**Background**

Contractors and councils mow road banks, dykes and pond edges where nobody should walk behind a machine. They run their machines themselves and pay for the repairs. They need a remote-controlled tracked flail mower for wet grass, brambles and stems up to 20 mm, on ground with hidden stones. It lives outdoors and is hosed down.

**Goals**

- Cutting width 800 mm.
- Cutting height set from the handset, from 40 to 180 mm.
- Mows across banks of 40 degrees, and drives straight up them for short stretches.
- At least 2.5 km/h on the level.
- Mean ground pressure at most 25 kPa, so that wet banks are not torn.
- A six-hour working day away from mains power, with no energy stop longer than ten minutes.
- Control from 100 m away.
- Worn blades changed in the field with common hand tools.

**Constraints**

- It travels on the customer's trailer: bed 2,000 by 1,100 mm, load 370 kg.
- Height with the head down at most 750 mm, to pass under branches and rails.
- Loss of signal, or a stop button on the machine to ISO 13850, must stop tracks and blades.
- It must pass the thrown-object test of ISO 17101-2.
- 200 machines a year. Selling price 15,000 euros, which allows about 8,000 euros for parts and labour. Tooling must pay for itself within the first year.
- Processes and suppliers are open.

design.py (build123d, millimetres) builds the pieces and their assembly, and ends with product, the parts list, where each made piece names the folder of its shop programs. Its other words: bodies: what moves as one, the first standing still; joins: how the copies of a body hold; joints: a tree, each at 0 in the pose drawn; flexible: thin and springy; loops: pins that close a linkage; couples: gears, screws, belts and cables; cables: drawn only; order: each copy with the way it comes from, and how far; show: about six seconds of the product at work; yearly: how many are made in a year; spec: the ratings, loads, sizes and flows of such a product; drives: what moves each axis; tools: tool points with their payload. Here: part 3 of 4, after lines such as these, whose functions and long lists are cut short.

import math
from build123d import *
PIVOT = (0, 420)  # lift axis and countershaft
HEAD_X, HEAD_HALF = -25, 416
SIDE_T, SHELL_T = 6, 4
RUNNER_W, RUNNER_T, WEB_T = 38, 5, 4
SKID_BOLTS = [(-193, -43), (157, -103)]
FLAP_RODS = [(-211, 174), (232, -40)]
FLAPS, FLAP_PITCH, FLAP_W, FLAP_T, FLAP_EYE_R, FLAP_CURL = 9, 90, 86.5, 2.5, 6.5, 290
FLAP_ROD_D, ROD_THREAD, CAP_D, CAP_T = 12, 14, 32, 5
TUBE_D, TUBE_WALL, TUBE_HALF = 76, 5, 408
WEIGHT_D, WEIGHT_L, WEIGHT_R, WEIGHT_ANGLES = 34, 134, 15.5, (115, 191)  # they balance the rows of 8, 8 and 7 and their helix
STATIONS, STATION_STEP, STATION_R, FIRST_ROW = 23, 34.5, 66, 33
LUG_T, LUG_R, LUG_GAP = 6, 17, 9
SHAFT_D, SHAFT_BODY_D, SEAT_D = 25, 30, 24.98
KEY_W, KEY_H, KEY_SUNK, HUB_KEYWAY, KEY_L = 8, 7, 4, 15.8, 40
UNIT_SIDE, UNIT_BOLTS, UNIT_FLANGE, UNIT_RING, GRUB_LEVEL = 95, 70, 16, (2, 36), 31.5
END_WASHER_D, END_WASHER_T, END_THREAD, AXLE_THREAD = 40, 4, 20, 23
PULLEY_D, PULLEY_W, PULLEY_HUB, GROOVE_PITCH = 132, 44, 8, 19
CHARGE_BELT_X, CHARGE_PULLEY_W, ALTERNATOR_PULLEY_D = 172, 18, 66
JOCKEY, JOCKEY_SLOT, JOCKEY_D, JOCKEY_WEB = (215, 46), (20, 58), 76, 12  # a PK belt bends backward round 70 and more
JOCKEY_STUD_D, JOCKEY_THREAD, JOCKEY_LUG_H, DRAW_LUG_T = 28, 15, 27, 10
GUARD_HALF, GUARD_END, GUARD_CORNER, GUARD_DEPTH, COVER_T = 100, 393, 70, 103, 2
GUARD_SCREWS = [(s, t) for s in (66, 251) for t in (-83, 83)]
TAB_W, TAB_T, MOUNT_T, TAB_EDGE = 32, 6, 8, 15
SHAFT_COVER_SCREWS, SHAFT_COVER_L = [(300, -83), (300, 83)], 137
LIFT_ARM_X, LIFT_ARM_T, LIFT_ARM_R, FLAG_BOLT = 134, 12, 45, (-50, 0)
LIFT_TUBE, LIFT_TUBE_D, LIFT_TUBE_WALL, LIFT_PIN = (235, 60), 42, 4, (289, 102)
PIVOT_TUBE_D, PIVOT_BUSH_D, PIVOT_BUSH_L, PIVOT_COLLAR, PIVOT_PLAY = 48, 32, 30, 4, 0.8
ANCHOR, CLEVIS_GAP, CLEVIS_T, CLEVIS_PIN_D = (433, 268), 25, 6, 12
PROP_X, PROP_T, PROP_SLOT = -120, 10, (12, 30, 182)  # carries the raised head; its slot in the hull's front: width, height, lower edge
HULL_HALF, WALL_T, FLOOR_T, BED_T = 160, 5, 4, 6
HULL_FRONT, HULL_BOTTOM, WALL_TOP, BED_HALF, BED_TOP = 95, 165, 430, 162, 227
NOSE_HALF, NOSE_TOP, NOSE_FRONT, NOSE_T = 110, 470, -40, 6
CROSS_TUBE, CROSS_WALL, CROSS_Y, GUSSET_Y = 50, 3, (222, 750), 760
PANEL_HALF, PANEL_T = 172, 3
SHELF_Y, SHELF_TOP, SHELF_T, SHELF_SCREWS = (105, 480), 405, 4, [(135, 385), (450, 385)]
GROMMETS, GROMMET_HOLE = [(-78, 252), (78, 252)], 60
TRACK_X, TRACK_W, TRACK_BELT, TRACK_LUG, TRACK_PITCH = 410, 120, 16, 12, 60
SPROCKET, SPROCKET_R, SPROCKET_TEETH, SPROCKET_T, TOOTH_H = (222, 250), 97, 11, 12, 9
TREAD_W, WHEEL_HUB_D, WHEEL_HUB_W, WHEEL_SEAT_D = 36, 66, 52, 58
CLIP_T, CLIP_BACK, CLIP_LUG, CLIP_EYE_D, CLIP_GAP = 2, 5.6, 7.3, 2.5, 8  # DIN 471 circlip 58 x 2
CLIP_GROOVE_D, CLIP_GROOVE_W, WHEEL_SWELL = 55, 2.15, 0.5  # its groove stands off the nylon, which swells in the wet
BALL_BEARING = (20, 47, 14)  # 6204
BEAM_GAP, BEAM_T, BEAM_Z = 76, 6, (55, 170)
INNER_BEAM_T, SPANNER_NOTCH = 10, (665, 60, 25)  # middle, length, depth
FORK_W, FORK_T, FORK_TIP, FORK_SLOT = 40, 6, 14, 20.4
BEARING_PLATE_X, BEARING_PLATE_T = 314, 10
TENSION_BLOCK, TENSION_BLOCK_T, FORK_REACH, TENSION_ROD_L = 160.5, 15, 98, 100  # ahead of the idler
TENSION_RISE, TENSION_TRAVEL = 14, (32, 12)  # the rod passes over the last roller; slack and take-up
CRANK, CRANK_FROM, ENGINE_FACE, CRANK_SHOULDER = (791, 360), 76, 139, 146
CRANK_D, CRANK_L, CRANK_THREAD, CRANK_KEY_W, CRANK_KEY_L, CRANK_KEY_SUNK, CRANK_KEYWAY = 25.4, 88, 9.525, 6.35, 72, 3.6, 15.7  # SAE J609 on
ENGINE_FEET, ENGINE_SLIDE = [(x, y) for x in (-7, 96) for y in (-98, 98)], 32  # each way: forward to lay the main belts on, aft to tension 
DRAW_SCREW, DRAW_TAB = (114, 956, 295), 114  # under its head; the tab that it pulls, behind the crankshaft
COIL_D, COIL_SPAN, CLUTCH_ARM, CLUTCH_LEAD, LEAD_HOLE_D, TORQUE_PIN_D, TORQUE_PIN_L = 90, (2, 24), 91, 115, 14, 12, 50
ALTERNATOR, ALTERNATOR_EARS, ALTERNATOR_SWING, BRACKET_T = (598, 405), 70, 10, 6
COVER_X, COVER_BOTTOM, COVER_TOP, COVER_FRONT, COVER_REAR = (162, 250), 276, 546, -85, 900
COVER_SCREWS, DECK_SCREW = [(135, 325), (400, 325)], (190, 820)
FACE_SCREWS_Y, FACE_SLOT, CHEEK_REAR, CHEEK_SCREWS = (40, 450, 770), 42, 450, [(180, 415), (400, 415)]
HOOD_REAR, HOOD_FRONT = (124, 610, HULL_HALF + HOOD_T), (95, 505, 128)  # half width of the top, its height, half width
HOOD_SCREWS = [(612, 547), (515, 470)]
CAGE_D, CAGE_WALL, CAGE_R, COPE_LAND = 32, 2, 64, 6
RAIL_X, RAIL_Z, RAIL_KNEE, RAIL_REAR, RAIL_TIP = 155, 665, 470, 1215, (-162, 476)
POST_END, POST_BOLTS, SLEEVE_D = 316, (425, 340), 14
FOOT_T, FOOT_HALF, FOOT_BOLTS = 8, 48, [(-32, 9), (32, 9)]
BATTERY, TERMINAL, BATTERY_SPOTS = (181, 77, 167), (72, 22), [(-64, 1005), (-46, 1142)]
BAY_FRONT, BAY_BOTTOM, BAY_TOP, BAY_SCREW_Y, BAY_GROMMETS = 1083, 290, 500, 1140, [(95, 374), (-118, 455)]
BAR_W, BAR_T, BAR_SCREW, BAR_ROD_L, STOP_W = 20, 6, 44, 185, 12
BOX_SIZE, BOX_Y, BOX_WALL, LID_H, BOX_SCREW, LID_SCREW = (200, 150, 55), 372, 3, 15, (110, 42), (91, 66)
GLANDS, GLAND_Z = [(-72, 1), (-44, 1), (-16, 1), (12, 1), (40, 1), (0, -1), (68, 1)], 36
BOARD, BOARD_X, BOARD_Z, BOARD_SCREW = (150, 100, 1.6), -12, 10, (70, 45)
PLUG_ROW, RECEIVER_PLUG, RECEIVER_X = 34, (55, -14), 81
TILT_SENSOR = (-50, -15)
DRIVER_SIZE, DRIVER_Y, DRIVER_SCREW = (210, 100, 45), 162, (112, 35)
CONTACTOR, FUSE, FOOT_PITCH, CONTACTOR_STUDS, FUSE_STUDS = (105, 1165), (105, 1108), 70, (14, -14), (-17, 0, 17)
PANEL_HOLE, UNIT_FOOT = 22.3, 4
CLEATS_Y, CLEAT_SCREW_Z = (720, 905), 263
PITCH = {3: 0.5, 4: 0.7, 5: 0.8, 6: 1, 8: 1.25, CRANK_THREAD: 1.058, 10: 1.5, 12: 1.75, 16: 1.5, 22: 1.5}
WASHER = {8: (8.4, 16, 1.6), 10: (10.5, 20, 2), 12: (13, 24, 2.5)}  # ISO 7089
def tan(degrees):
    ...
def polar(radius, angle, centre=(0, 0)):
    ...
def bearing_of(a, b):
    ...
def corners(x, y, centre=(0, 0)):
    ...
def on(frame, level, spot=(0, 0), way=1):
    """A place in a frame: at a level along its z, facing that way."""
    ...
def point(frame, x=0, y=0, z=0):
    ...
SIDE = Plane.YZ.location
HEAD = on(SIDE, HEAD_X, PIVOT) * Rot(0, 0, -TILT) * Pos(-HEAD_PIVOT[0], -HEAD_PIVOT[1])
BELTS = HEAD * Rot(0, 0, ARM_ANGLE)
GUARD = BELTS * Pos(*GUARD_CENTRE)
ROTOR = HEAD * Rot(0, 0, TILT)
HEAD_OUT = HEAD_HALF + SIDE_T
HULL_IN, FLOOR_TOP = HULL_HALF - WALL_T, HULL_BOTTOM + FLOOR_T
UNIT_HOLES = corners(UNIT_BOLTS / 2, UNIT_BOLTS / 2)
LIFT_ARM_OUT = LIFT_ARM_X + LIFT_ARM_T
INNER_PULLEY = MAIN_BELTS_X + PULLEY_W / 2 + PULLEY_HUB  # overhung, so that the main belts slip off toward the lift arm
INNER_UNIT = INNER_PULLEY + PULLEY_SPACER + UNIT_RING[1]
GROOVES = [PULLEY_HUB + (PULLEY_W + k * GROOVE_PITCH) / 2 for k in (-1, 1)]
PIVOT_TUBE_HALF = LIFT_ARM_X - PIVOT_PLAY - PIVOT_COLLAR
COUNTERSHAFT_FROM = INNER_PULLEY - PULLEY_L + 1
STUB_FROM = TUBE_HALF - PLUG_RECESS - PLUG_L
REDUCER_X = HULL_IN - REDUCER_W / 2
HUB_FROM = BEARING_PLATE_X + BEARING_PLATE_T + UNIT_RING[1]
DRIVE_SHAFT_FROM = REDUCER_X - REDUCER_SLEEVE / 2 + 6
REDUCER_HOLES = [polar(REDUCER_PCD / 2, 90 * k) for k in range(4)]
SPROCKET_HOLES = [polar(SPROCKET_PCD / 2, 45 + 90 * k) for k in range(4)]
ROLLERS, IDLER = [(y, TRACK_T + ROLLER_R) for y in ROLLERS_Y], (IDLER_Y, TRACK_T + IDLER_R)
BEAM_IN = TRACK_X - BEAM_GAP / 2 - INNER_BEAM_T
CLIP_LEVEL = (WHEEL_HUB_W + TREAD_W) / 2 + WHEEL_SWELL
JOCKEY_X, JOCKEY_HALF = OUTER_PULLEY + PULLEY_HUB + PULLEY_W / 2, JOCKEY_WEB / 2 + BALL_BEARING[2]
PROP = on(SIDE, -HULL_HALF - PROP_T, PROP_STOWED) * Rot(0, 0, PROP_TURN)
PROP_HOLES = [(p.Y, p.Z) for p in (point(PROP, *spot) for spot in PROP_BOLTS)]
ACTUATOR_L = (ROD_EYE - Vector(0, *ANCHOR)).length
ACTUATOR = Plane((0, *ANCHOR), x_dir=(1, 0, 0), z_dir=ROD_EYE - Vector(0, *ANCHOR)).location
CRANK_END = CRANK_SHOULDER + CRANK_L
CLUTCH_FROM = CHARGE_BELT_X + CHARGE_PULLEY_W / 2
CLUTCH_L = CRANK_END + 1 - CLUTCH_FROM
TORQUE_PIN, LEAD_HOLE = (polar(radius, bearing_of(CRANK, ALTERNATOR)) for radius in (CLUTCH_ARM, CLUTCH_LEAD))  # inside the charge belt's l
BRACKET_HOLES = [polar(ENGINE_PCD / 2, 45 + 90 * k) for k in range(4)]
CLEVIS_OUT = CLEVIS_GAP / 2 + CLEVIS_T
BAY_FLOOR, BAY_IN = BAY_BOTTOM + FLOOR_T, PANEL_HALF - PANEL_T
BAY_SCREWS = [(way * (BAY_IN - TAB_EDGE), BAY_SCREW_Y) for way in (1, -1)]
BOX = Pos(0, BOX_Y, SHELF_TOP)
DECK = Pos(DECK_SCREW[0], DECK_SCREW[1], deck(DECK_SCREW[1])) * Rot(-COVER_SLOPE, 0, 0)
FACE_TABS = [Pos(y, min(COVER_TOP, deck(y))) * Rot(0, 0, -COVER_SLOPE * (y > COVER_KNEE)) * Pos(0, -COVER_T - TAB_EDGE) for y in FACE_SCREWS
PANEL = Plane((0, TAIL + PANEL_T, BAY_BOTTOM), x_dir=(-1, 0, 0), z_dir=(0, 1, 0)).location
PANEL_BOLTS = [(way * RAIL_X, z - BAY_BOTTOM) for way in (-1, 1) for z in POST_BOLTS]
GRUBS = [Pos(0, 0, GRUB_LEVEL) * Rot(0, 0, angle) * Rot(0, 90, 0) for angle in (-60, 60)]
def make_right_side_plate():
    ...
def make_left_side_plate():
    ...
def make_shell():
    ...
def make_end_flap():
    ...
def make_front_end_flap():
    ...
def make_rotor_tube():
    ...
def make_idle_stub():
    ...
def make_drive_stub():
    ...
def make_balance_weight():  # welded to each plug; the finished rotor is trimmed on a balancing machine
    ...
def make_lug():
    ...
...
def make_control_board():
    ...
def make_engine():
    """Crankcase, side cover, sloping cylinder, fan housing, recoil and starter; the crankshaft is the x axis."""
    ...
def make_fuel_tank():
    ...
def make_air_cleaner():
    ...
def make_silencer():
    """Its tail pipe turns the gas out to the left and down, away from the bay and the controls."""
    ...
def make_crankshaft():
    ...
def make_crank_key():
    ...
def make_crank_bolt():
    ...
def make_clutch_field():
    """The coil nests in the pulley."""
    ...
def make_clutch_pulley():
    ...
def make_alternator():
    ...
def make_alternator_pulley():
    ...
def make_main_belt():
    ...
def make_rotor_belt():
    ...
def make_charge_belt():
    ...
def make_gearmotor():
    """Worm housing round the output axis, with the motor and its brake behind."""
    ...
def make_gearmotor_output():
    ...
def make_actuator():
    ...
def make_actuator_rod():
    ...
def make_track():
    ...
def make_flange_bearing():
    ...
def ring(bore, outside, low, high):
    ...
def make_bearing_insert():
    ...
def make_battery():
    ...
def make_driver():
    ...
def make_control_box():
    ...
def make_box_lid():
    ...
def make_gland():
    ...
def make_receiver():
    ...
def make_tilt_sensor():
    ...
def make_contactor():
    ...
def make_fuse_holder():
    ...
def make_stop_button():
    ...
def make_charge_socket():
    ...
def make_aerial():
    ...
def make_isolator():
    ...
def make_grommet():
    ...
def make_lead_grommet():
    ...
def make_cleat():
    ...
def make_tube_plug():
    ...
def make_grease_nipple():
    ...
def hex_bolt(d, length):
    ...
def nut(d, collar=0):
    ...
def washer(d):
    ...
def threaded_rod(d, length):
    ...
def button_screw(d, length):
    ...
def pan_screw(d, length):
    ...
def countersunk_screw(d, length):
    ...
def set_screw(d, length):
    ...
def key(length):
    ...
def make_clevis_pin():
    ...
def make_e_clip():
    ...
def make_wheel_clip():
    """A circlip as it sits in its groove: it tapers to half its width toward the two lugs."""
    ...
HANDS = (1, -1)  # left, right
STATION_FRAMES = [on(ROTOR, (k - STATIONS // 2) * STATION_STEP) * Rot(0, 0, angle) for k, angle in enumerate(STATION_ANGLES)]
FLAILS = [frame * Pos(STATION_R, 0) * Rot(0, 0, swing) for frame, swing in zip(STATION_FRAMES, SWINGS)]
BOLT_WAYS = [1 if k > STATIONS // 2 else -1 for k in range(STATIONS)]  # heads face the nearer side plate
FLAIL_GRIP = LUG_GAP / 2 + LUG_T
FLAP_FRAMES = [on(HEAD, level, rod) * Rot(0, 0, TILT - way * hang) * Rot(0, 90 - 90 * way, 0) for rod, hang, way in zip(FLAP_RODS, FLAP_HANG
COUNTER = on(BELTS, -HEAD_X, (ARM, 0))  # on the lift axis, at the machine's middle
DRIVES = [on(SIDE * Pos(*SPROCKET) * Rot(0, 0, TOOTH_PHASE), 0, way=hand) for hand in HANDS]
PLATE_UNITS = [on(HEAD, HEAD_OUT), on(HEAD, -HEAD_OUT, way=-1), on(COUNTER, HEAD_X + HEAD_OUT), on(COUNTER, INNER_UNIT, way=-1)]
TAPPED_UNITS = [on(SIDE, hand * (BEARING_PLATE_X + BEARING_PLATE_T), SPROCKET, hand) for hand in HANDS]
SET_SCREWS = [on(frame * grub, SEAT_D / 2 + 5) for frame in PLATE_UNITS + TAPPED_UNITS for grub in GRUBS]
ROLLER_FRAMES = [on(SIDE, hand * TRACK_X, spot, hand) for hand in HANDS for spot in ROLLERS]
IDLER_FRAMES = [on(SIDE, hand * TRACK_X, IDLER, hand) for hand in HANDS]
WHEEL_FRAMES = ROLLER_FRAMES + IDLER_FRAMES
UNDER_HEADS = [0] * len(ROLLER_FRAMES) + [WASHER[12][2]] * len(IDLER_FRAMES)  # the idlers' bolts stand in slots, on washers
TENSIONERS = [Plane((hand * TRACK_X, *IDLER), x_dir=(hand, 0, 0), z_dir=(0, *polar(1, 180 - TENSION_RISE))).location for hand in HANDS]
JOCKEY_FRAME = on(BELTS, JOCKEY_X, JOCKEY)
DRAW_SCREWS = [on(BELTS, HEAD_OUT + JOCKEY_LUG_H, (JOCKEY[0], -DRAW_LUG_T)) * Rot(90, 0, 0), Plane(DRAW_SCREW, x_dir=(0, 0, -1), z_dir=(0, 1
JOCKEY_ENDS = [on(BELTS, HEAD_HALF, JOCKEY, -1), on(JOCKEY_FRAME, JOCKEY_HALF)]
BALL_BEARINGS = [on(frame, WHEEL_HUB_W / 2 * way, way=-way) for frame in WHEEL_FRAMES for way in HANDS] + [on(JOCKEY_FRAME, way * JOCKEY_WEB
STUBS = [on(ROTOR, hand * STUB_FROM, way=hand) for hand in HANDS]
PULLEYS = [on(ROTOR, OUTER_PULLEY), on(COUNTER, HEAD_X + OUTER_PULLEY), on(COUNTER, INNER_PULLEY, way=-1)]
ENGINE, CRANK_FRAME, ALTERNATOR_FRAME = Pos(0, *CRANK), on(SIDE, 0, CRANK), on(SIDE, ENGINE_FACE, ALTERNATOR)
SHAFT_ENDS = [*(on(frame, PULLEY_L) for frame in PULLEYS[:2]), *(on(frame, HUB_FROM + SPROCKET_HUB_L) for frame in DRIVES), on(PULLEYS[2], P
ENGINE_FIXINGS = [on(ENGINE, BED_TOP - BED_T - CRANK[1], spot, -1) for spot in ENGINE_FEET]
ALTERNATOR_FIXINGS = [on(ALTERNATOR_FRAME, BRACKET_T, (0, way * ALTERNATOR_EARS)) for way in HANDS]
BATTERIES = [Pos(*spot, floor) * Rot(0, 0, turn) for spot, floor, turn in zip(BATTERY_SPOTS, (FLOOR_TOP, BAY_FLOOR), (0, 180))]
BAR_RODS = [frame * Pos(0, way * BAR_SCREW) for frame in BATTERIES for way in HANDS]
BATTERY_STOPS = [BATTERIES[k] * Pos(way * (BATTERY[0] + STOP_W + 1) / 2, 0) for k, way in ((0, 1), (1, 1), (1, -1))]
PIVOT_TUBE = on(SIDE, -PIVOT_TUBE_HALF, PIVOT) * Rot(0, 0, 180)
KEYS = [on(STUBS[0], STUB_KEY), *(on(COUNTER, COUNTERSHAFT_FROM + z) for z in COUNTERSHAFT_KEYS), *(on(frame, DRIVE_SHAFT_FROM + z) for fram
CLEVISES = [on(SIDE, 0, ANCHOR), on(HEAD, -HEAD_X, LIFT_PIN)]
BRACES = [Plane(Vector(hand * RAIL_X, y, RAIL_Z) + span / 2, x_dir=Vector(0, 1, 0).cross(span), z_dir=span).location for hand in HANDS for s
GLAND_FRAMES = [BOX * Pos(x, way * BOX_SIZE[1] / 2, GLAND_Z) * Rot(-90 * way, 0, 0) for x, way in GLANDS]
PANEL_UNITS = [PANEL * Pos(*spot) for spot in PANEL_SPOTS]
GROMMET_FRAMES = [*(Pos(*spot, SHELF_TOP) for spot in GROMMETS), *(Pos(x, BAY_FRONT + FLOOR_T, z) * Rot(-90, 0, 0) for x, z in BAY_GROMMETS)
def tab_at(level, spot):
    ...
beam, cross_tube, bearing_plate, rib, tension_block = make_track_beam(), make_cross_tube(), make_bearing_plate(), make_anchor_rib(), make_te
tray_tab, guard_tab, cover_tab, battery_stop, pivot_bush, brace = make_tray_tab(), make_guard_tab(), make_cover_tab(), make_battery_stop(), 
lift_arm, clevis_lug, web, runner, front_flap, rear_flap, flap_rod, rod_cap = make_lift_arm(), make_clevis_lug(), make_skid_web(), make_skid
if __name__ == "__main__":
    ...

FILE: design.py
    lug, blade, blade_bush, end_washer = make_lug(), make_blade(), make_blade_bush(), make_end_washer()
    roller, idler, axle, roller_spacer, idler_spacer, fork = make_roller(), make_idler(), make_axle(), make_roller_spacer(), make_idler_spacer(), make_tension_fork()
    sprocket, hub, drive_shaft, track, gearmotor, sleeve = make_sprocket(), make_sprocket_hub(), make_drive_shaft(), make_track(), make_gearmotor(), make_gearmotor_output()
    main_belt, battery, gland, grommet, clevis_pin, e_clip = make_main_belt(), make_battery(), make_gland(), make_grommet(), make_clevis_pin(), make_e_clip()
    housing, insert, inner_ring, outer_ring = make_flange_bearing(), make_bearing_insert(), ring(BALL_BEARING[0], 28.6, 0, BALL_BEARING[2]), ring(28.8, BALL_BEARING[1], 0, BALL_BEARING[2])
    large_washer, panel_nut, short_key, grub = washer(12), ring(22, 30, 0, 7), key(KEY_L), set_screw(6, 5)
    cleat, tube_plug, nose_gusset, weight, post_sleeve, wheel_clip = make_cleat(), make_tube_plug(), make_nose_gusset(), make_balance_weight(), make_post_sleeve(), make_wheel_clip()
    inner_beam, wheel_hub, end_flap, front_end_flap, ribbed_pulley, battery_bar, sill = make_inner_beam(), make_wheel_hub(), make_end_flap(), make_front_end_flap(), make_ribbed_pulley(), make_battery_bar(), make_hood_sill()
    bolts = {size: hex_bolt(*size) for size in [(6, 12), (8, 16), (8, 20), (8, 45), (8, 80), (8, 90), (10, 16), (10, 25), (10, 30), (10, 35), (12, 20), (12, 25), (12, 30)]}
    buttons = {size: button_screw(*size) for size in [(5, 8), (5, 16), (6, 10), (6, 16), (8, 10), (8, 16), (10, 25), (10, 35)]}
    pans = {size: pan_screw(*size) for size in [(3, 8), (4, 8), (4, 25)]}
    nuts, washers = {d: nut(d) for d in (6, 8, 10, 12)}, {d: washer(d) for d in (8, 10)}
    cap_screw, lock_nut, bar_nut, bar_rod, tension_rod = countersunk_screw(6, 20), nut(10, 3), nut(6, 1.8), threaded_rod(6, BAR_ROD_L), threaded_rod(12, TENSION_ROD_L)
    assembly = Compound(children=[
        Location() * make_floor(),  # Floor-1
        on(SIDE, HULL_IN) * make_left_wall(),  # Left wall-1
        on(SIDE, -HULL_HALF) * make_right_wall(),  # Right wall-1
        Location() * make_engine_bed(),  # Engine bed-1
        Location() * make_battery_floor(),  # Battery floor-1
        Location() * make_bay_floor(),  # Bay floor-1
        Location() * make_nose(),  # Nose-1
        *[on(Pos(*spot), NOSE_TOP - NOSE_T, way=-1) * nuts[10] for spot in FOOT_BOLTS],  # Nose nut
        *[Pos(0, 0, PIVOT[1]) * Rot(0, turn, 0) * nose_gusset for turn in (0, 180)],  # Nose gusset
        on(DRAW_SCREWS[1], -DRAW_LUG_T) * make_engine_lug(),  # Engine lug-1
        *[on(SIDE, hand * HULL_IN, spot, -hand) * nuts[8] for hand in HANDS for spot in HOOD_SCREWS],  # Hood nut
        *[on(SIDE, -HULL_IN, spot) * nuts[10] for spot in PROP_HOLES],  # Prop nut
        PROP * make_prop(),  # Prop-1
        *[on(SIDE, -HULL_HALF - PROP_T, spot, -1) * buttons[10, 25] for spot in PROP_HOLES],  # Prop bolt
        PANEL * make_rear_panel(),  # Rear panel-1
        *[on(SIDE, 0, (y, HULL_BOTTOM - CROSS_TUBE / 2)) * cross_tube for y in CROSS_Y],  # Cross tube
        Pos(0, GUSSET_Y, 0) * Rot(90, 0, 0) * make_left_gusset(),  # Left gusset-1
        Pos(0, GUSSET_Y, 0) * Rot(90, 180, 0) * make_right_gusset(),  # Right gusset-1
        *[on(SIDE, hand * (BEARING_PLATE_X + BEARING_PLATE_T / 2), SPROCKET) * bearing_plate for hand in HANDS],  # Bearing plate
        *[on(SIDE, hand * (BEAM_IN + INNER_BEAM_T / 2)) * inner_beam for hand in HANDS],  # Inner beam
        *[on(SIDE, hand * (TRACK_X + (BEAM_GAP + BEAM_T) / 2)) * beam for hand in HANDS],  # Track beam
        *[on(frame, TENSION_BLOCK, way=hand) * tension_block for frame, hand in zip(TENSIONERS, HANDS)],  # Tension block
        *[on(SIDE, hand * (CLEVIS_GAP + CLEVIS_T) / 2) * rib for hand in HANDS],  # Anchor rib
        on(SIDE, HULL_HALF) * make_belt_tray(),  # Belt tray-1
        *[on(SIDE, COVER_X[1] - COVER_T - MOUNT_T, spot) * Rot(0, 0, 180) * tray_tab for spot in COVER_SCREWS],  # Tray tab
        on(DECK, -COVER_T - MOUNT_T) * Rot(0, 0, 90) * make_deck_tab(),  # Deck tab-1
        *[frame * battery_stop for frame in BATTERY_STOPS],  # Battery stop
        PIVOT_TUBE * make_pivot_tube(),  # Pivot tube-1
        PIVOT_TUBE * Pos(PIVOT_TUBE_D / 2, 0, PIVOT_TUBE_HALF) * Rot(0, 90, 0) * make_grease_nipple(),  # Grease nipple-1
        *[on(SIDE, hand * (PIVOT_TUBE_HALF + PIVOT_COLLAR), PIVOT, -hand) * pivot_bush for hand in HANDS],  # Pivot bush
        HEAD * make_shell(),  # Shell-1
        on(HEAD, HEAD_HALF) * make_left_side_plate(),  # Left side plate-1
        on(HEAD, -HEAD_OUT) * make_right_side_plate(),  # Right side plate-1
        *[on(HEAD, x - HEAD_X) * lift_arm for x in (LIFT_ARM_X, -LIFT_ARM_OUT)],  # Lift arm
        on(HEAD, INNER_UNIT - HEAD_X) * make_bearing_arm(),  # Bearing arm-1
        on(HEAD, -HEAD_X, LIFT_TUBE) * make_lift_tube(),  # Lift tube-1
        *[on(HEAD, hand * (CLEVIS_GAP + CLEVIS_T) / 2 - HEAD_X, LIFT_TUBE) * Rot(0, 0, bearing_of(LIFT_TUBE, LIFT_PIN)) * clevis_lug for hand in HANDS],  # Clevis lug
        on(COUNTER, -LIFT_ARM_OUT - CLEVIS_T - 5) * make_pivot_pin(),  # Pivot pin-1
        on(COUNTER, -LIFT_ARM_OUT - CLEVIS_T) * make_pivot_flag(),  # Pivot flag-1
        on(COUNTER, -LIFT_ARM_OUT - CLEVIS_T, FLAG_BOLT, -1) * bolts[10, 16],  # Flag bolt-1
        *[on(HEAD, level) * web for level in (HEAD_OUT, -HEAD_OUT - WEB_T)],  # Skid web
        *[on(HEAD, level) * runner for level in (HEAD_OUT, -HEAD_OUT - RUNNER_W)],  # Skid runner
        *[on(HEAD, hand * HEAD_HALF, spot, -hand) * buttons[10, 25] for hand in HANDS for spot in SKID_BOLTS],  # Skid bolt
        *[on(HEAD, hand * (HEAD_OUT + WEB_T), spot, hand) * lock_nut for hand in HANDS for spot in SKID_BOLTS],  # Skid nut
        *[on(HEAD, -HEAD_HALF, rod) * flap_rod for rod in FLAP_RODS],  # Flap rod
        *[frame * front_flap for frame in FLAP_FRAMES[1:FLAPS - 1]],  # Front flap
        *[FLAP_FRAMES[k] * front_end_flap for k in (0, FLAPS - 1)],  # Front end flap
        *[frame * rear_flap for frame in FLAP_FRAMES[FLAPS + 1:-1]],  # Rear flap
        *[FLAP_FRAMES[k] * end_flap for k in (FLAPS, -1)],  # End flap
        *[on(HEAD, (k - FLAPS / 2) * FLAP_PITCH - WASHER[12][2] / 2, rod) * large_washer for rod in FLAP_RODS for k in range(1, FLAPS)],  # Flap washer
        *[on(HEAD, hand * HEAD_OUT, FLAP_RODS[0], hand) * rod_cap for hand in HANDS],  # Rod cap
        *[on(HEAD, hand * (HEAD_OUT + CAP_T), FLAP_RODS[0], hand) * cap_screw for hand in HANDS],  # Cap screw
        *[on(HEAD, hand * HEAD_OUT, FLAP_RODS[1], hand) * buttons[6, 16] for hand in HANDS],  # Rod screw
        on(ROTOR, -TUBE_HALF) * make_rotor_tube(),  # Rotor tube-1
        STUBS[0] * make_drive_stub(),  # Drive stub-1
        STUBS[1] * make_idle_stub(),  # Idle stub-1
        *[on(ROTOR, hand * STUB_FROM, polar(WEIGHT_R, angle), -hand) * weight for hand, angle in zip(HANDS, WEIGHT_ANGLES)],  # Balance weight
        *[on(frame, way * (LUG_GAP + LUG_T) / 2) * lug for frame in STATION_FRAMES for way in HANDS],  # Lug
        *[on(frame, 0, way=way) * blade for frame in FLAILS for way in HANDS],  # Blade
        *[on(frame, -LUG_GAP / 2) * blade_bush for frame in FLAILS],  # Blade bush
        *[on(frame, way * FLAIL_GRIP, way=way) * buttons[10, 35] for frame, way in zip(FLAILS, BOLT_WAYS)],  # Blade bolt
        *[on(frame, -way * FLAIL_GRIP, way=-way) * lock_nut for frame, way in zip(FLAILS, BOLT_WAYS)],  # Blade nut
        *[frame * housing for frame in PLATE_UNITS + TAPPED_UNITS],  # Flange bearing
        *[frame * insert for frame in PLATE_UNITS + TAPPED_UNITS],  # Bearing insert
        *[frame * grub for frame in SET_SCREWS],  # Set screw
        *[on(frame, -SIDE_T, spot, -1) * bolts[10, 35] for frame in PLATE_UNITS for spot in UNIT_HOLES],  # Bearing bolt
        *[on(frame, UNIT_FLANGE, spot) * lock_nut for frame in PLATE_UNITS for spot in UNIT_HOLES],  # Bearing nut
        *[on(frame, UNIT_FLANGE, spot) * bolts[10, 30] for frame in TAPPED_UNITS for spot in UNIT_HOLES],  # Bearing screw
        on(COUNTER, COUNTERSHAFT_FROM) * make_countershaft(),  # Countershaft-1
        *[frame * ribbed_pulley for frame in PULLEYS[:2]],  # Ribbed pulley
        PULLEYS[2] * make_pulley(),  # Pulley-1
        on(COUNTER, INNER_PULLEY) * make_pulley_spacer(),  # Pulley spacer-1
        *[frame * short_key for frame in KEYS],  # Key
        *[frame * end_washer for frame in SHAFT_ENDS],  # End washer
        *[on(frame, END_WASHER_T) * bolts[8, 20] for frame in SHAFT_ENDS],  # End bolt
        on(BELTS, HEAD_OUT, JOCKEY) * make_jockey_stud(),  # Jockey stud-1
        on(JOCKEY_FRAME, -PULLEY_W / 2) * make_jockey_roller(),  # Jockey roller-1
        *[frame * large_washer for frame in JOCKEY_ENDS],  # Jockey washer
        *[on(frame, WASHER[12][2]) * bolts[12, 20] for frame in JOCKEY_ENDS],  # Jockey bolt
        on(DRAW_SCREWS[0], -DRAW_LUG_T) * make_jockey_lug(),  # Jockey lug-1
        DRAW_SCREWS[0] * bolts[8, 80],  # Jockey screw-1
        on(BELTS, JOCKEY_X) * make_rotor_belt(),  # Rotor belt-1
        on(GUARD, HEAD_OUT + TAB_T) * make_guard_rim(),  # Guard rim-1
        on(GUARD, HEAD_OUT + GUARD_DEPTH - COVER_T) * make_guard_face(),  # Guard face-1
        *[tab_at(HEAD_OUT, spot) * guard_tab for spot in GUARD_SCREWS],  # Guard tab
        on(GUARD, HEAD_HALF - SHAFT_COVER_L) * make_shaft_cover(),  # Shaft cover-1
        *[tab_at(HEAD_HALF - TAB_T, spot) * cover_tab for spot in SHAFT_COVER_SCREWS],  # Cover tab
        *[Pos(*spot, BAY_TOP - TAB_T) * Rot(0, 0, -90 * hand) * cover_tab for spot, hand in zip(BAY_SCREWS, HANDS)],  # Cover tab
        *[on(SIDE, COVER_X[1] - COVER_T - TAB_T) * frame * cover_tab for frame in FACE_TABS],  # Cover tab
        *[on(GUARD, HEAD_OUT + TAB_T, spot) * bolts[6, 12] for spot in GUARD_SCREWS],  # Guard screw
        *[on(GUARD, HEAD_OUT, spot) * bolts[6, 12] for spot in SHAFT_COVER_SCREWS],  # Guard screw
        ACTUATOR * make_actuator(),  # Actuator-1
        on(ACTUATOR, ACTUATOR_L) * make_actuator_rod(),  # Actuator rod-1
        *[on(frame, CLEVIS_OUT) * clevis_pin for frame in CLEVISES],  # Clevis pin
        *[on(frame, -CLEVIS_OUT - 1.625) * e_clip for frame in CLEVISES],  # Pin clip
        *[on(SIDE, hand * REDUCER_X, SPROCKET) * gearmotor for hand in HANDS],  # Gearmotor
        *[on(frame, REDUCER_X) * sleeve for frame in DRIVES],  # Gearmotor output
        *[on(SIDE * Pos(*SPROCKET), hand * HULL_HALF, spot, hand) * bolts[8, 16] for hand in HANDS for spot in REDUCER_HOLES],  # Gearmotor bolt
        *[on(frame, DRIVE_SHAFT_FROM) * drive_shaft for frame in DRIVES],  # Drive shaft
        *[on(frame, HUB_FROM) * hub for frame in DRIVES],  # Sprocket hub
        *[on(frame, TRACK_X) * sprocket for frame in DRIVES],  # Sprocket
        *[on(frame, TRACK_X + SPROCKET_T / 2, spot) * bolts[10, 25] for frame in DRIVES for spot in SPROCKET_HOLES],  # Sprocket bolt
        *[on(frame, -WHEEL_HUB_W / 2) * wheel_hub for frame in WHEEL_FRAMES],  # Wheel hub
        *[on(frame, -TREAD_W / 2) * roller for frame in ROLLER_FRAMES],  # Roller
        *[on(frame, -TREAD_W / 2) * idler for frame in IDLER_FRAMES],  # Idler
        *[on(frame, CLIP_LEVEL + (CLIP_GROOVE_W - CLIP_T - WHEEL_HUB_W) / 2) * wheel_clip for frame in WHEEL_FRAMES],  # Wheel clip
        *[on(frame, (1 - BEAM_GAP) / 2) * axle for frame in WHEEL_FRAMES],  # Axle
        *[frame * inner_ring for frame in BALL_BEARINGS],  # Inner ring
        *[frame * outer_ring for frame in BALL_BEARINGS],  # Outer ring

        *[on(frame, way * WHEEL_HUB_W / 2, way=way) * roller_spacer for frame in ROLLER_FRAMES for way in HANDS],  # Roller spacer
        *[on(JOCKEY_FRAME, -JOCKEY_WEB / 2) * roller_spacer],  # Roller spacer
        *[on(frame, way * WHEEL_HUB_W / 2, way=way) * idler_spacer for frame in IDLER_FRAMES for way in HANDS],  # Idler spacer
        *[on(frame, way * (BEAM_GAP / 2 + plate), way=way) * large_washer for frame in IDLER_FRAMES for way, plate in zip(HANDS, (BEAM_T, INNER_BEAM_T))],  # Idler washer
        *[on(frame, BEAM_GAP / 2 + BEAM_T + under) * bolts[12, 25] for frame, under in zip(WHEEL_FRAMES, UNDER_HEADS)],  # Axle bolt
        *[on(frame, -BEAM_GAP / 2 - INNER_BEAM_T - under, way=-1) * bolts[12, 30] for frame, under in zip(WHEEL_FRAMES, UNDER_HEADS)],  # Inner axle bolt
        *[frame * Rot(0, 0, -hand * TENSION_RISE) * fork for frame, hand in zip(IDLER_FRAMES, HANDS)],  # Tension fork
        *[on(frame, FORK_REACH - FORK_T + TENSION_ROD_L) * tension_rod for frame in TENSIONERS],  # Tension rod
        *[on(frame, level, way=way) * nuts[12] for frame in TENSIONERS for level, way in ((FORK_REACH, 1), (TENSION_BLOCK - TENSION_BLOCK_T / 2, -1), (TENSION_BLOCK + TENSION_BLOCK_T / 2, 1))],  # Tension nut
        *[on(SIDE, hand * TRACK_X) * track for hand in HANDS],  # Track
        ENGINE * make_engine(),  # Engine-1
        ENGINE * make_fuel_tank(),  # Fuel tank-1
        ENGINE * make_air_cleaner(),  # Air cleaner-1
        ENGINE * make_silencer(),  # Silencer-1
        on(CRANK_FRAME, CRANK_FROM) * make_crankshaft(),  # Crankshaft-1
        *[frame * washers[10] for frame in ENGINE_FIXINGS],  # Engine washer
        *[on(frame, WASHER[10][2]) * bolts[10, 25] for frame in ENGINE_FIXINGS],  # Engine bolt
        on(CRANK_FRAME, ENGINE_FACE) * make_alternator_bracket(),  # Alternator bracket-1
        on(CRANK_FRAME, ENGINE_FACE, TORQUE_PIN) * make_torque_pin(),  # Torque pin-1
        on(CRANK_FRAME, ENGINE_FACE + BRACKET_T, LEAD_HOLE) * make_lead_grommet(),  # Lead grommet-1
        *[on(CRANK_FRAME, ENGINE_FACE + BRACKET_T, spot) * bolts[8, 20] for spot in BRACKET_HOLES],  # Bracket bolt
        on(DRAW_SCREWS[1], CRANK[0] + DRAW_TAB - DRAW_SCREW[1], way=-1) * nuts[8],  # Draw nut-1
        DRAW_SCREWS[1] * bolts[8, 90],  # Draw screw-1
        on(CRANK_FRAME, CRANK_FROM) * make_crank_key(),  # Crank key-1
        on(CRANK_FRAME, CRANK_SHOULDER) * make_charge_pulley(),  # Charge pulley-1
        on(CRANK_FRAME, CLUTCH_FROM) * make_clutch_field(),  # Clutch field-1
        on(CRANK_FRAME, CLUTCH_FROM) * make_clutch_pulley(),  # Clutch pulley-1
        on(CRANK_FRAME, CLUTCH_FROM + CLUTCH_L) * make_crank_bolt(),  # Crank bolt-1
        *[on(SIDE, INNER_PULLEY - level) * main_belt for level in GROOVES],  # Main belt
        ALTERNATOR_FRAME * make_alternator(),  # Alternator-1
        ALTERNATOR_FRAME * make_alternator_pulley(),  # Alternator pulley-1
        *[frame * washers[8] for frame in ALTERNATOR_FIXINGS],  # Alternator washer
        *[on(frame, WASHER[8][2]) * bolts[8, 20] for frame in ALTERNATOR_FIXINGS],  # Alternator bolt
        on(SIDE, CHARGE_BELT_X) * make_charge_belt(),  # Charge belt-1
        *[frame * battery for frame in BATTERIES],  # Battery
        *[on(frame, BATTERY[2]) * battery_bar for frame in BATTERIES],  # Battery bar
        *[frame * nuts[6] for frame in BAR_RODS],  # Floor nut
        *[on(frame, BAR_ROD_L + 0.5) * bar_rod for frame in BAR_RODS],  # Bar rod
        *[on(frame, BATTERY[2] + BAR_T) * bar_nut for frame in BAR_RODS],  # Bar nut
        Pos(*CONTACTOR, BAY_FLOOR) * make_contactor(),  # Contactor-1
        Pos(*FUSE, BAY_FLOOR) * make_fuse_holder(),  # Fuse holder-1
        *[Pos(x + way * FOOT_PITCH / 2, y, BAY_FLOOR + UNIT_FOOT) * pans[4, 8] for x, y in (CONTACTOR, FUSE) for way in HANDS],  # Foot screw
        PANEL_UNITS[0] * make_stop_button(),  # Stop button-1
        PANEL_UNITS[1] * make_isolator(),  # Isolator-1
        PANEL_UNITS[2] * make_charge_socket(),  # Charge socket-1
        PANEL_UNITS[3] * make_aerial(),  # Aerial-1
        *[on(frame, -PANEL_T, way=-1) * panel_nut for frame in PANEL_UNITS],  # Panel nut
        *[Pos(0, y, 0) * cleat for y in CLEATS_Y],  # Cleat
        *[on(SIDE, HULL_HALF, (y, CLEAT_SCREW_Z)) * buttons[5, 16] for y in CLEATS_Y],  # Cleat screw
        Location() * make_bay_cover(),  # Bay cover-1
        *[Pos(*spot, BAY_TOP + COVER_T) * buttons[6, 10] for spot in BAY_SCREWS],  # Bay screw
        Pos(0, 0, SHELF_TOP) * make_shelf(),  # Shelf-1
        *[on(SIDE, hand * HULL_HALF, spot, hand) * buttons[6, 16] for hand in HANDS for spot in SHELF_SCREWS],  # Shelf screw
        *[on(SIDE, hand * (HULL_IN - SHELF_T), spot, -hand) * nuts[6] for hand in HANDS for spot in SHELF_SCREWS],  # Shelf nut
        *[frame * grommet for frame in GROMMET_FRAMES],  # Grommet
        Pos(0, DRIVER_Y, SHELF_TOP) * make_driver(),  # Motor driver-1
        *[Pos(*spot, SHELF_TOP + UNIT_FOOT) * pans[4, 8] for spot in corners(*DRIVER_SCREW, (0, DRIVER_Y))],  # Mounting screw
        *[on(BOX, UNIT_FOOT, spot) * pans[4, 8] for spot in corners(*BOX_SCREW)],  # Mounting screw
        BOX * make_control_box(),  # Control box-1
        *[frame * gland for frame in GLAND_FRAMES],  # Gland
        on(BOX, BOARD_Z, (BOARD_X, 0)) * make_control_board(),  # Control board-1
        *[on(BOX, BOARD_Z + BOARD[2], spot) * pans[3, 8] for spot in corners(*BOARD_SCREW, (BOARD_X, 0))],  # Board screw
        on(BOX, BOX_WALL, (RECEIVER_X, RECEIVER_PLUG[1])) * make_receiver(),  # Receiver-1
        on(BOX, BOARD_Z + BOARD[2], TILT_SENSOR) * make_tilt_sensor(),  # Tilt sensor-1
        on(BOX, BOX_SIZE[2]) * make_box_lid(),  # Box lid-1
        *[on(BOX, BOX_SIZE[2] + LID_H, spot) * pans[4, 25] for spot in corners(*LID_SCREW)],  # Lid screw
        Location() * make_hood_front(),  # Hood front-1
        Location() * make_hood_rear(),  # Hood rear-1
        *[Pos(0, 0, WALL_TOP + COVER_T / 2) * Rot(0, turn, 0) * sill for turn in (0, 180)],  # Hood sill
        *[on(SIDE, hand * HOOD_REAR[2], spot, hand) * buttons[8, 16] for hand in HANDS for spot in HOOD_SCREWS],  # Hood screw
        on(SIDE, COVER_X[1] - COVER_T) * make_cover_face(),  # Cover face-1
        on(SIDE, COVER_X[0]) * make_cover_rim(),  # Cover rim-1
        on(SIDE, HULL_HALF) * make_cover_cheek(),  # Cover cheek-1
        on(SIDE, COVER_X[1] - COVER_T, (0, PIVOT[1])) * make_cover_filler(),  # Cover filler-1
        *[on(SIDE, COVER_X[0], spot) * buttons[5, 8] for spot in CHEEK_SCREWS],  # Cheek screw
        *[on(SIDE, COVER_X[1]) * frame * buttons[6, 10] for frame in FACE_TABS],  # Face screw
        *[frame * buttons[8, 10] for frame in [*(on(SIDE, COVER_X[1], spot) for spot in COVER_SCREWS), DECK]],  # Cover screw
        Location() * make_cage_rail(),  # Cage rail-1
        Location() * make_left_loop(),  # Left loop-1
        Location() * make_right_loop(),  # Right loop-1
        *[frame * brace for frame in BRACES],  # Brace
        *[Pos(hand * RAIL_X, RAIL_REAR, POST_END) * tube_plug for hand in HANDS],  # Tube plug
        Pos(0, 0, NOSE_TOP) * make_cage_foot(),  # Cage foot-1
        *[Pos(*spot, NOSE_TOP + FOOT_T) * bolts[10, 25] for spot in FOOT_BOLTS],  # Cage bolt
        *[on(PANEL, 0, spot) * post_sleeve for spot in PANEL_BOLTS],  # Post sleeve
        *[on(PANEL, CAGE_D, spot) * bolts[8, 45] for spot in PANEL_BOLTS],  # Post bolt
        *[on(PANEL, -PANEL_T, spot, -1) * nuts[8] for spot in PANEL_BOLTS],  # Post nut
    ])


RED, BLACK, SILVER, ZINC = "#d0142c paint", "#17181b paint", "#c9cbd0 paint", "zinc steel"
S235, S355, C45 = "mild steel S235", "structural steel S355", "steel C45"
ENGINE_UNIT = "petrol engine 420 cc 15 hp 3600 rpm, SAE J609 shaft 25.4 x 88, with 24 V starter, 5 L tank, air cleaner and silencer with side outlet"
GEARMOTOR_UNIT = "brushless geared motor 24 V 800 W 3000 rpm with Hall sensors, spring brake and size 63 worm 40:1"
ACTUATOR_UNIT = "linear actuator 24 V 8 A 4000 N 12 mm/s, stroke 136, self-locking to 18 kN, with end switches and an adjustable signal switch"
CLUTCH_UNIT = "electromagnetic blade clutch and brake 24 V 60 W 110 N m, bore 25.4, two B grooves"
ALTERNATOR_UNIT = "alternator 28 V 80 A with regulator"
FLANGE_UNIT, BALL_UNIT = "sealed flange bearing unit UCF205", "ball bearing 6204 2RS"
BOX_UNIT = "flanged ABS enclosure IP65 200 x 150 x 70"


def copies(name, first, last=None):
    return [f"{name}-{k}" for k in range(first, (last or first) + 1)]


def thread(d, a, b, male=False):
    a, b = ([0, 0, p] if isinstance(p, (int, float)) else list(p) for p in (a, b))
    return {"male": male, "d": d, "pitch": PITCH[d], "from": a, "to": b}


def made(material, finish, *names):
    return {name: {"folder": name.lower().replace(" ", "_"), "material": material, "finish": finish} for name in names}


def standard(finish=None, **names):
    return {name.replace("_", " "): {"bought": size, **({"finish": finish} if finish else {})} for name, size in names.items()}


def unit(name, finish, material, grams, threads=()):
    return {"bought": name, "finish": finish, "material": material, "grams": grams, **({"threads": list(threads)} if threads else {})}


def put(names, way=None, travel=None, **more):
    step = {"put": [names] if isinstance(names, str) else list(names), **more}
    return {**step, "from": [round(v, 5) for v in way], "travel": travel} if way else step


def each_hand(name, travel, count=1, first=1, way=1):
    """The left copies from the left, then the right ones from the right."""
    return [put(copies(name, first + k * count, first + (k + 1) * count - 1), (hand * way, 0, 0), travel) for k, hand in enumerate(HANDS)]


def group(name, steps, way=None, travel=None, **more):
    return [{"group": name, "steps": steps}, put(f"@{name}", way, travel, **more)]


def hinge(name, parent, frame, **more):
    return {"name": name, "type": "hinge", "on": parent, "moves": name, "at": list(frame.position), "axis": [1, 0, 0], **more}


def cable(d, colour, *way, body="frame"):
    """A cable through corners, each rounded to a little over three diameters."""
    way = [Vector(p) for p in way]
    heads = [(b - a).normalized() for a, b in zip(way, way[1:])]
    through = [(way[0], heads[0])]
    for corner, before, after in zip(way[1:], heads, heads[1:]):
        cut = 3.3 * d * tan(before.get_angle(after) / 2)
        through += [(corner - before * cut, before), (corner + after * cut, after)]
    through.append((way[-1], heads[-1]))
    return {"d": d, "finish": f"{colour} rubber", "through": [[body, list(p), list(head)] for p, head in through]}


UP, DOWN, LEFT, RIGHT, FORE, AFT = (0, 0, 1), (0, 0, -1), (1, 0, 0), (-1, 0, 0), (0, -1, 0), (0, 1, 0)
HEAD_UP, HEAD_AFT, ALONG_ARM = (f.direction for f in (HEAD.y_axis, HEAD.x_axis, GUARD.x_axis))
WHEELS = [f"{side} roller {k + 1}" for side in ("left", "right") for k in range(len(ROLLERS))] + ["left idler", "right idler"]
WHEEL_COPIES = copies("Roller", 1, len(ROLLER_FRAMES)) + copies("Idler", 1, 2)
BLADE_NAMES = [f"blade {k + 1}" for k in range(2 * STATIONS)]  # the halves of a flail swing each by itself
FLAP_NAMES = [f"{row} flap {k + 1}" for row in ("front", "rear") for k in range(FLAPS)]
FLAP_COPIES = ["Front end flap-1", *copies("Front flap", 1, FLAPS - 2), "Front end flap-2", "End flap-1", *copies("Rear flap", 1, FLAPS - 2), "End flap-2"]


def bearing(k):
    return [f"Inner ring-{k}", f"Outer ring-{k}"]


def flange(k):
    return [f"Flange bearing-{k}", f"Bearing insert-{k}"]


def lock_insert(k):
    return [put(f"Set screw-{n}", SET_SCREWS[n - 1].z_axis.direction, 40) for n in (2 * k - 1, 2 * k)]


def key_in(name, frame):
    return put(name, frame.x_axis.direction, 12)


def end_fixing(k, way):
    return [put(f"End washer-{k}", way, 20), put(f"End bolt-{k}", way, 30)]


HULL_STEPS = [
    put("Floor-1"), put("Anchor rib-1", UP, 200), put("Anchor rib-2", UP, 200), put("Engine bed-1", UP, 100), put("Battery floor-1", DOWN, 20),
    put("Left wall-1", LEFT, 50), put("Right wall-1", RIGHT, 50), put("Engine lug-1", RIGHT, 20), *each_hand("Hood nut", 20, 2, way=-1), put(copies("Prop nut", 1, 2), LEFT, 20),
    put("Bay floor-1", AFT, 130), put(copies("Battery stop", 1, 3) + copies("Floor nut", 1, 4), UP, 30),
    *group("tail", [put("Rear panel-1"), put(copies("Post nut", 1, 4), FORE, 60), put(copies("Cover tab", 3, 4), UP, 20)], AFT, 130),
    put("Belt tray-1", LEFT, 100), put(copies("Tray tab", 1, 2), UP, 80), put("Deck tab-1", LEFT, 60),
    put(copies("Cross tube", 1, 2), DOWN, 60), *each_hand("Bearing plate", 80), put("Left gusset-1", LEFT, 220), put("Right gusset-1", RIGHT, 220),
    *each_hand("Inner beam", 40), *each_hand("Tension block", 80),
    *group("nose unit", [put("Nose-1"), put(copies("Nose nut", 1, 2), DOWN, 20)], FORE, 60), *each_hand("Nose gusset", 60), put("Pivot tube-1", LEFT, 270), *each_hand("Pivot bush", 50), put("Grease nipple-1", FORE, 30),
]


def track_steps(k):
    out, side = (HANDS[k], 0, 0), ("left", "right")[k]
    inward, n, ahead = (-HANDS[k], 0, 0), k + 1, TENSIONERS[k].z_axis.direction
    steps = [
        put([f"Gearmotor-{n}", f"Gearmotor output-{n}"], path=[[-4 * HANDS[k], 0, 0], [0, 0, 420]]), put(copies("Gearmotor bolt", 4 * k + 1, 4 * n), out, 240),
        *group(f"{side} drive shaft", [put(f"Drive shaft-{n}"), key_in(f"Key-{4 + 2 * k}", DRIVES[k])], out, 400),
        put(flange(5 + k), out, 120), put(copies("Bearing screw", 4 * k + 1, 4 * n), out, 35), *lock_insert(5 + k), key_in(f"Key-{5 + 2 * k}", DRIVES[k]),
        put(f"Sprocket hub-{n}", out, 90), put(f"Sprocket-{n}", out, 40), put(copies("Sprocket bolt", 4 * k + 1, 4 * n), out, 35), *end_fixing(3 + k, out),
    ]
    wheels = [*range(3 * k + 1, 3 * n + 1), 7 + k]
    for w in wheels:
        spacers = copies("Roller spacer", 2 * w - 1, 2 * w) if w < 7 else copies("Idler spacer", 2 * n - 1, 2 * n)
        parts = [put(f"Wheel hub-{w}"), put(WHEEL_COPIES[w - 1], out, 50), put(f"Wheel clip-{w}", out, 15), put(bearing(2 * w), inward, 20), put(f"Axle-{w}", out, 80), put(bearing(2 * w - 1), out, 40), put(spacers[0], out, 20), put(spacers[1], inward, 20)]
        if w < 7:
            steps += group(f"{WHEELS[w - 1]} unit", parts, out, 100)
        else:
            parts += group(f"{side} tensioner", [put(f"Tension fork-{n}"), put(f"Tension rod-{n}", ahead, 10), put(f"Tension nut-{3 * k + 1}", ahead, 100), put(f"Tension nut-{3 * k + 2}", ahead, 55)], ahead, 130)
            steps += group(f"{WHEELS[w - 1]} unit", parts, path=[list(ahead * -42), [100 * HANDS[k], 0, 0]])
            steps.append(put(f"Idler washer-{2 * n}", inward, 10))
        steps.append(put(f"Inner axle bolt-{w}", inward, 35))
    return steps + [put(f"Tension nut-{3 * n}", ahead, 28), put(f"Track beam-{n}", out, 30), put(f"Idler washer-{2 * n - 1}", out, 10), put([f"Axle bolt-{w}" for w in wheels], out, 35), put(f"Track-{n}", in_place="wound")]


def rotor_steps():
    steps = [put("Rotor tube-1")]
    for k, (end, out, inward) in enumerate((("Drive", LEFT, RIGHT), ("Idle", RIGHT, LEFT)), 1):
        steps += group(f"{end.lower()} plug", [put(f"{end} stub-1"), put(f"Balance weight-{k}", inward, 20)], out, WEIGHT_L + 50)
    for row in range(3):
        steps.append(put([name for k in range(row, STATIONS, 3) for name in copies("Lug", 2 * k + 1, 2 * k + 2)], STATION_FRAMES[row].x_axis.direction, 30))
    for k, frame in enumerate(STATION_FRAMES):
        steps += group(f"flail {k + 1}", [put(f"Blade bush-{k + 1}"), put(f"Blade-{2 * k + 1}", LEFT, 15), put(f"Blade-{2 * k + 2}", RIGHT, 15)], frame.x_axis.direction, 90)
    for row in range(3):
        for way in HANDS:
            stations, out = [k + 1 for k in range(row, STATIONS, 3) if BOLT_WAYS[k] == way], list((STATION_FRAMES[row].y_axis if row == 1 else STATION_FRAMES[row].x_axis).direction * 160)
            steps += [put([f"Blade bolt-{k}" for k in stations], path=[[38 * way, 0, 0], out]), put([f"Blade nut-{k}" for k in stations], path=[[-16 * way, 0, 0], out])]
    return steps


def curtain_steps(row):
    steps = [put(f"Flap rod-{row + 1}")]
    for k in range(FLAPS):
        steps += [put(f"Flap washer-{row * (FLAPS - 1) + k}", LEFT, (FLAPS - k) * FLAP_PITCH + 25)] * (k > 0) + [put(FLAP_COPIES[row * FLAPS + k], LEFT, (FLAPS - k) * FLAP_PITCH + 25)]
    return steps


HEAD_STEPS = [
    put("Shell-1"), put("Left side plate-1", LEFT, 30), put("Right side plate-1", RIGHT, 30),
    *group("lift beam", [put("Lift tube-1"), *each_hand("Clevis lug", 140), *each_hand("Lift arm", 30)], ALONG_ARM, 150), put("Bearing arm-1", ALONG_ARM, 60), put("Jockey lug-1", LEFT, 20),
    *each_hand("Bearing bolt", 40, 4, way=-1), *group("rotor unit", rotor_steps(), -HEAD_UP, 260),
    put(flange(1), LEFT, 100), put(flange(2), RIGHT, 50), *each_hand("Bearing nut", 20, 4), *lock_insert(1), *lock_insert(2),
    *group("left skid", [put("Skid web-1"), put("Skid runner-1", -HEAD_UP, 40)], LEFT, 120), *group("right skid", [put("Skid web-2"), put("Skid runner-2", -HEAD_UP, 40)], RIGHT, 60), *each_hand("Skid bolt", 30, 2, way=-1), *each_hand("Skid nut", 20, 2),
    *group("countershaft unit", [put("Countershaft-1"), put(flange(4), RIGHT, 100), *lock_insert(4), put("Pulley spacer-1", RIGHT, 70), key_in("Key-2", COUNTER), put("Pulley-1", RIGHT, 60), *end_fixing(5, RIGHT)], ALONG_ARM, 160),
    put(copies("Bearing bolt", 13, 16), path=[[38, 0, 0], list(ALONG_ARM * 25)]), put(copies("Bearing nut", 13, 16), RIGHT, 15),
    put(flange(3), LEFT, 140), put(copies("Bearing bolt", 9, 12), RIGHT, 38), put(copies("Bearing nut", 9, 12), LEFT, 20), *lock_insert(3),
    key_in("Key-1", ROTOR), key_in("Key-3", COUNTER), put(copies("Ribbed pulley", 1, 2), LEFT, 70), *end_fixing(1, LEFT), *end_fixing(2, LEFT),
    *group("jockey unit", [put("Jockey roller-1"), put(bearing(17), RIGHT, 30), put("Jockey stud-1", RIGHT, 60), put("Roller spacer-13", LEFT, 45), put(bearing(18), LEFT, 30), put("Jockey washer-2", LEFT, 10), put("Jockey bolt-2", LEFT, 30)], LEFT, 110),
    put("Jockey washer-1", RIGHT, 10), put("Jockey bolt-1", RIGHT, 30), put("Jockey screw-1", DRAW_SCREWS[0].z_axis.direction, 85), put("Rotor belt-1", in_place="wound"),
    *group("front curtain", curtain_steps(0), FORE, 160), *group("rear curtain", curtain_steps(1), DOWN, 120), *each_hand("Rod cap", 10), *each_hand("Cap screw", 25), *each_hand("Rod screw", 25),
    *group("shaft cover", [put("Shaft cover-1"), put(copies("Cover tab", 1, 2), LEFT, 20)], ALONG_ARM, 240), put(copies("Guard screw", 5, 6), LEFT, 70),
    *group("guard", [put("Guard rim-1"), put(copies("Guard tab", 1, 4), RIGHT, 20), put("Guard face-1", LEFT, 20)], LEFT, 120), put(copies("Guard screw", 1, 4), LEFT, 120),
]

ELECTRIC_STEPS = [
    put(copies("Grommet", 3, 4), AFT, 15), put(copies("Battery", 1, 2), UP, 380), put(copies("Bar rod", 1, 4), UP, 200), put(copies("Battery bar", 1, 2), UP, 200), put(copies("Bar nut", 1, 4), UP, 30),
    put(["Contactor-1", "Fuse holder-1"], path=[[0, 0, 10], [-12, 0, 0], [0, 0, 250]]), put(copies("Foot screw", 1, 4), UP, 250), put(copies("Cleat", 1, 2), path=[[-40, 0, 0], [0, 0, 350]]), put(copies("Cleat screw", 1, 2), LEFT, 100),
    put(["Stop button-1", "Isolator-1", "Charge socket-1", "Aerial-1"], AFT, 50), put(copies("Panel nut", 1, 4), FORE, 40),
    *group("shelf unit", [put("Shelf-1"), *each_hand("Shelf nut", 20, 2, way=-1)], UP, 220), *each_hand("Shelf screw", 20, 2), put(copies("Grommet", 1, 2), UP, 15), put(["Motor driver-1", "Control box-1"], UP, 150), put(copies("Mounting screw", 1, 8), UP, 70),
    put(copies("Gland", 1, 5) + ["Gland-7"], AFT, 12), put("Gland-6", FORE, 12), put(["Control board-1", "Receiver-1"], UP, 70), put(copies("Board screw", 1, 4), UP, 60), put("Tilt sensor-1", UP, 60), put("Box lid-1", UP, 30), put(copies("Lid screw", 1, 4), UP, 30),
]

MINUS, LINK_LOW, PLUS, LINK_HIGH = (point(frame, way * TERMINAL[0], TERMINAL[1], BATTERY[2] + 8) for frame, hand in zip(BATTERIES, HANDS) for way in (hand, -hand))
FUSE_IN, FUSE_ENGINE, FUSE_OUT = (Vector(FUSE[0] + x, FUSE[1], BAY_FLOOR + 44) for x in FUSE_STUDS)
LIVE_STUD, DRIVE_STUD = (Vector(CONTACTOR[0] + x, CONTACTOR[1], BAY_FLOOR + 73) for x in CONTACTOR_STUDS)
STARTER, CHARGE_STUD, COIL_PLUG = point(ENGINE, 52, -100, 98), point(ALTERNATOR_FRAME, 20, -20, -122), point(CRANK_FRAME, *LEAD_HOLE, CLUTCH_FROM + COIL_SPAN[0])
EARTH_POINT, EARTH_LOOP_X = point(ALTERNATOR_FRAME, -18, 15, -115), -60
GLAND_LEVEL, BOARD_TOP = SHELF_TOP + GLAND_Z, SHELF_TOP + BOARD_Z + BOARD[2]
DRIVER_REAR, DRIVER_Z, UNDER_SHELF = DRIVER_Y + DRIVER_SIZE[1] / 2, SHELF_TOP + 36, 376


def lane(spot, *along):
    return [(spot[0], y, spot[1]) for y in along]


def to_driver(x):
    return [(x, GROMMETS[0][1], UNDER_SHELF), (x, GROMMETS[0][1], DRIVER_Z + 2), (x, DRIVER_REAR, DRIVER_Z + 2)]


def from_board(k, y):
    x = GLANDS[k][0]
    return [(x, BOX_Y + PLUG_ROW, BOARD_TOP), (x, BOX_Y + PLUG_ROW, GLAND_LEVEL), (x, y, GLAND_LEVEL)]


product = {
    "name": "Radio-controlled tracked flail mower, 800 mm",
    "yearly": 200,
    "pieces": {
        **made(S235, BLACK, "Floor", "Left wall", "Right wall", "Engine bed", "Battery floor", "Bay floor", "Nose", "Nose gusset", "Engine lug", "Torque pin", "Rear panel", "Cross tube", "Left gusset", "Right gusset", "Bearing plate", "Inner beam", "Track beam", "Tension block", "Anchor rib", "Alternator bracket", "Belt tray", "Tray tab", "Deck tab", "Battery stop", "Pivot tube"),
        **made(S235, BLACK, "Skid web", "Skid runner", "Front flap", "Front end flap", "Rear flap", "End flap", "Rod cap", "Guard rim", "Guard face", "Guard tab", "Shaft cover", "Cover tab", "Tension fork", "Battery bar", "Bay cover", "Shelf", "Cover face", "Cover rim", "Cover cheek", "Cover filler"),
        **made(S235, BLACK, "Cage rail", "Left loop", "Right loop", "Brace", "Cage foot", "Post sleeve"),
        **made(S235, RED, "Shell", "Left side plate", "Right side plate", "Lift arm", "Bearing arm", "Lift tube", "Clevis lug", "Jockey lug", "Hood front", "Hood rear", "Hood sill", "Prop"),
        **made(S355, SILVER, "Rotor tube", "Drive stub", "Idle stub", "Lug", "Balance weight"),
        **made(S355, ZINC, "Pivot pin", "Pivot flag", "End washer", "Jockey roller", "Wheel hub", "Roller spacer", "Idler spacer", "Pulley spacer"),
        **made("alloy steel 42CrMo4", ZINC, "Flap rod"),
        **made(C45, ZINC, "Countershaft", "Drive shaft", "Axle", "Jockey stud", "Sprocket hub"),
        **made("cast iron", "blackened steel", "Pulley", "Ribbed pulley", "Charge pulley"),
        **made("alloy steel 42CrMo4", "blackened steel", "Blade", "Blade bush"),
        **made("wear steel 450 HB", BLACK, "Sprocket"),
        **made("PA6", "black plastic", "Roller", "Idler"),
        **made("phosphor bronze", "phosphor bronze", "Pivot bush"),
        **made("FR4", "green plastic", "Control board"),
        # Screws without a lock nut are set with threadlocker; keys, not the end bolts, carry the torque
        **standard(Flag_bolt="ISO4017 M10x16", Bearing_bolt="ISO4017 M10x35", Bearing_nut="ISO7040 M10", Bearing_screw="ISO4017 M10x30", End_bolt="ISO4017 M8x20", Guard_screw="ISO4017 M6x12"),
        **standard(Jockey_bolt="ISO4017 M12x20", Jockey_screw="ISO4017 M8x80", Draw_screw="ISO4017 M8x90", Bracket_bolt="ISO4017 M8x20", Jockey_washer="ISO7089 M12", Idler_washer="ISO7089 M12", Engine_washer="ISO7089 M10", Alternator_washer="ISO7089 M8"),
        **standard(Gearmotor_bolt="ISO4017 M8x16", Sprocket_bolt="ISO4017 M10x25", Inner_axle_bolt="ISO4017 M12x30", Tension_rod=f"ROD M12x{TENSION_ROD_L}", Tension_nut="ISO4032 M12", Engine_bolt="ISO4017 M10x25", Alternator_bolt="ISO4017 M8x20"),
        **standard(Bar_rod=f"ROD M6x{BAR_ROD_L}", Bar_nut="ISO7040 M6", Bay_screw="ISO7380 M6x10", Foot_screw="ISO7045 M4x8", Cleat_screw="ISO7380 M5x16", Shelf_screw="ISO7380 M6x16", Mounting_screw="ISO7045 M4x8", Board_screw="ISO7045 M3x8", Lid_screw="ISO7045 M4x25", Cheek_screw="ISO7380 M5x8", Cage_bolt="ISO4017 M10x25"),
        **standard(ZINC, Hood_screw="ISO7380 M8x16", Cover_screw="ISO7380 M8x10"),
        **standard(Prop_bolt="ISO7380 M10x25", Post_bolt="ISO4017 M8x45", Blade_nut="ISO7040 M10", Pin_clip="DIN6799 9", Gland="GLAND M16"),
        **standard("blackened steel", Skid_bolt="ISO7380 M10x25", Skid_nut="ISO7040 M10", Blade_bolt="ISO7380 M10x35", Axle_bolt="ISO4017 M12x25", Cap_screw="ISO10642 M6x20", Rod_screw="ISO7380 M6x16", Face_screw="ISO7380 M6x10", Set_screw="ISO4026 M6x5"),
        **standard("steel", Post_nut="ISO4032 M8", Hood_nut="ISO4032 M8", Nose_nut="ISO4032 M10", Prop_nut="ISO4032 M10", Draw_nut="ISO4032 M8", Shelf_nut="ISO4032 M6", Floor_nut="ISO4032 M6"),  # unplated, to be welded on
        **standard("brass", Flap_washer="ISO7089 M12"),
        "Grease nipple": unit("grease nipple DIN 71412 A M6", ZINC, "steel", 3, [thread(6, 0, -5.5, True)]),
        "Key": unit("parallel key DIN 6885 A 8 x 7 x 40", "steel", "steel", 17),
        "Crank key": unit("square key 6.35 x 6.35 x 72", "steel", "steel", 22),
        "Crank bolt": unit("clutch bolt 3/8-24 UNF x 25 with captive washer", ZINC, "steel", 60, [thread(CRANK_THREAD, 0, END_WASHER_T - 25, True)]),
        "Clevis pin": unit("clevis pin 12 x 43 with groove", ZINC, "steel", 44),
        "Wheel clip": {**unit("circlip DIN 471 58 x 2", "blackened steel", "spring steel", 13), "flexible": True},
        "Inner ring": unit(BALL_UNIT, "steel", "steel", 32),
        "Outer ring": unit(BALL_UNIT, "steel", "steel", 78),
        "Flange bearing": unit(FLANGE_UNIT, BLACK, "cast iron", 680),
        "Bearing insert": unit(FLANGE_UNIT, "steel", "steel", 110, (thread(6, point(frame, z=17), point(frame, z=SHAFT_D / 2)) for frame in GRUBS)),
        "Engine": unit(ENGINE_UNIT, "#26272a paint", "aluminium", 26000, [
            *(thread(10, (x, y, BED_TOP - CRANK[1]), (x, y, BED_TOP - CRANK[1] + 22)) for x, y in ENGINE_FEET),
            *(thread(8, (ENGINE_FACE, *spot), (ENGINE_FACE - 18, *spot)) for spot in BRACKET_HOLES)]),
        "Fuel tank": unit(ENGINE_UNIT, BLACK, "steel", 1700),
        "Air cleaner": unit(ENGINE_UNIT, "#2b2c30 plastic", "PP", 1500),
        "Silencer": unit(ENGINE_UNIT, "#3a3936 paint", "steel", 2800),
        "Crankshaft": unit(ENGINE_UNIT, "steel", "steel", 950, [thread(CRANK_THREAD, CRANK_END - CRANK_FROM, CRANK_END - CRANK_FROM - 25)]),
        "Clutch field": unit(CLUTCH_UNIT, ZINC, "steel", 1000),
        "Clutch pulley": unit(CLUTCH_UNIT, ZINC, "steel", 3400),
        "Alternator": unit(ALTERNATOR_UNIT, "aluminium", "aluminium", 4500, (thread(8, (0, way * ALTERNATOR_EARS, 0), (0, way * ALTERNATOR_EARS, -16)) for way in HANDS)),
        "Alternator pulley": unit(ALTERNATOR_UNIT, ZINC, "steel", 560),
        "Main belt": unit("cogged V-belt BX76, 17 x 11, 1970 datum length", "black rubber", "rubber", 380),
        "Rotor belt": unit("V-ribbed belt 10PK1120", "black rubber", "rubber", 225),
        "Charge belt": unit("cogged V-belt AVX 13 x 10, 715 outside length", "black rubber", "rubber", 85),
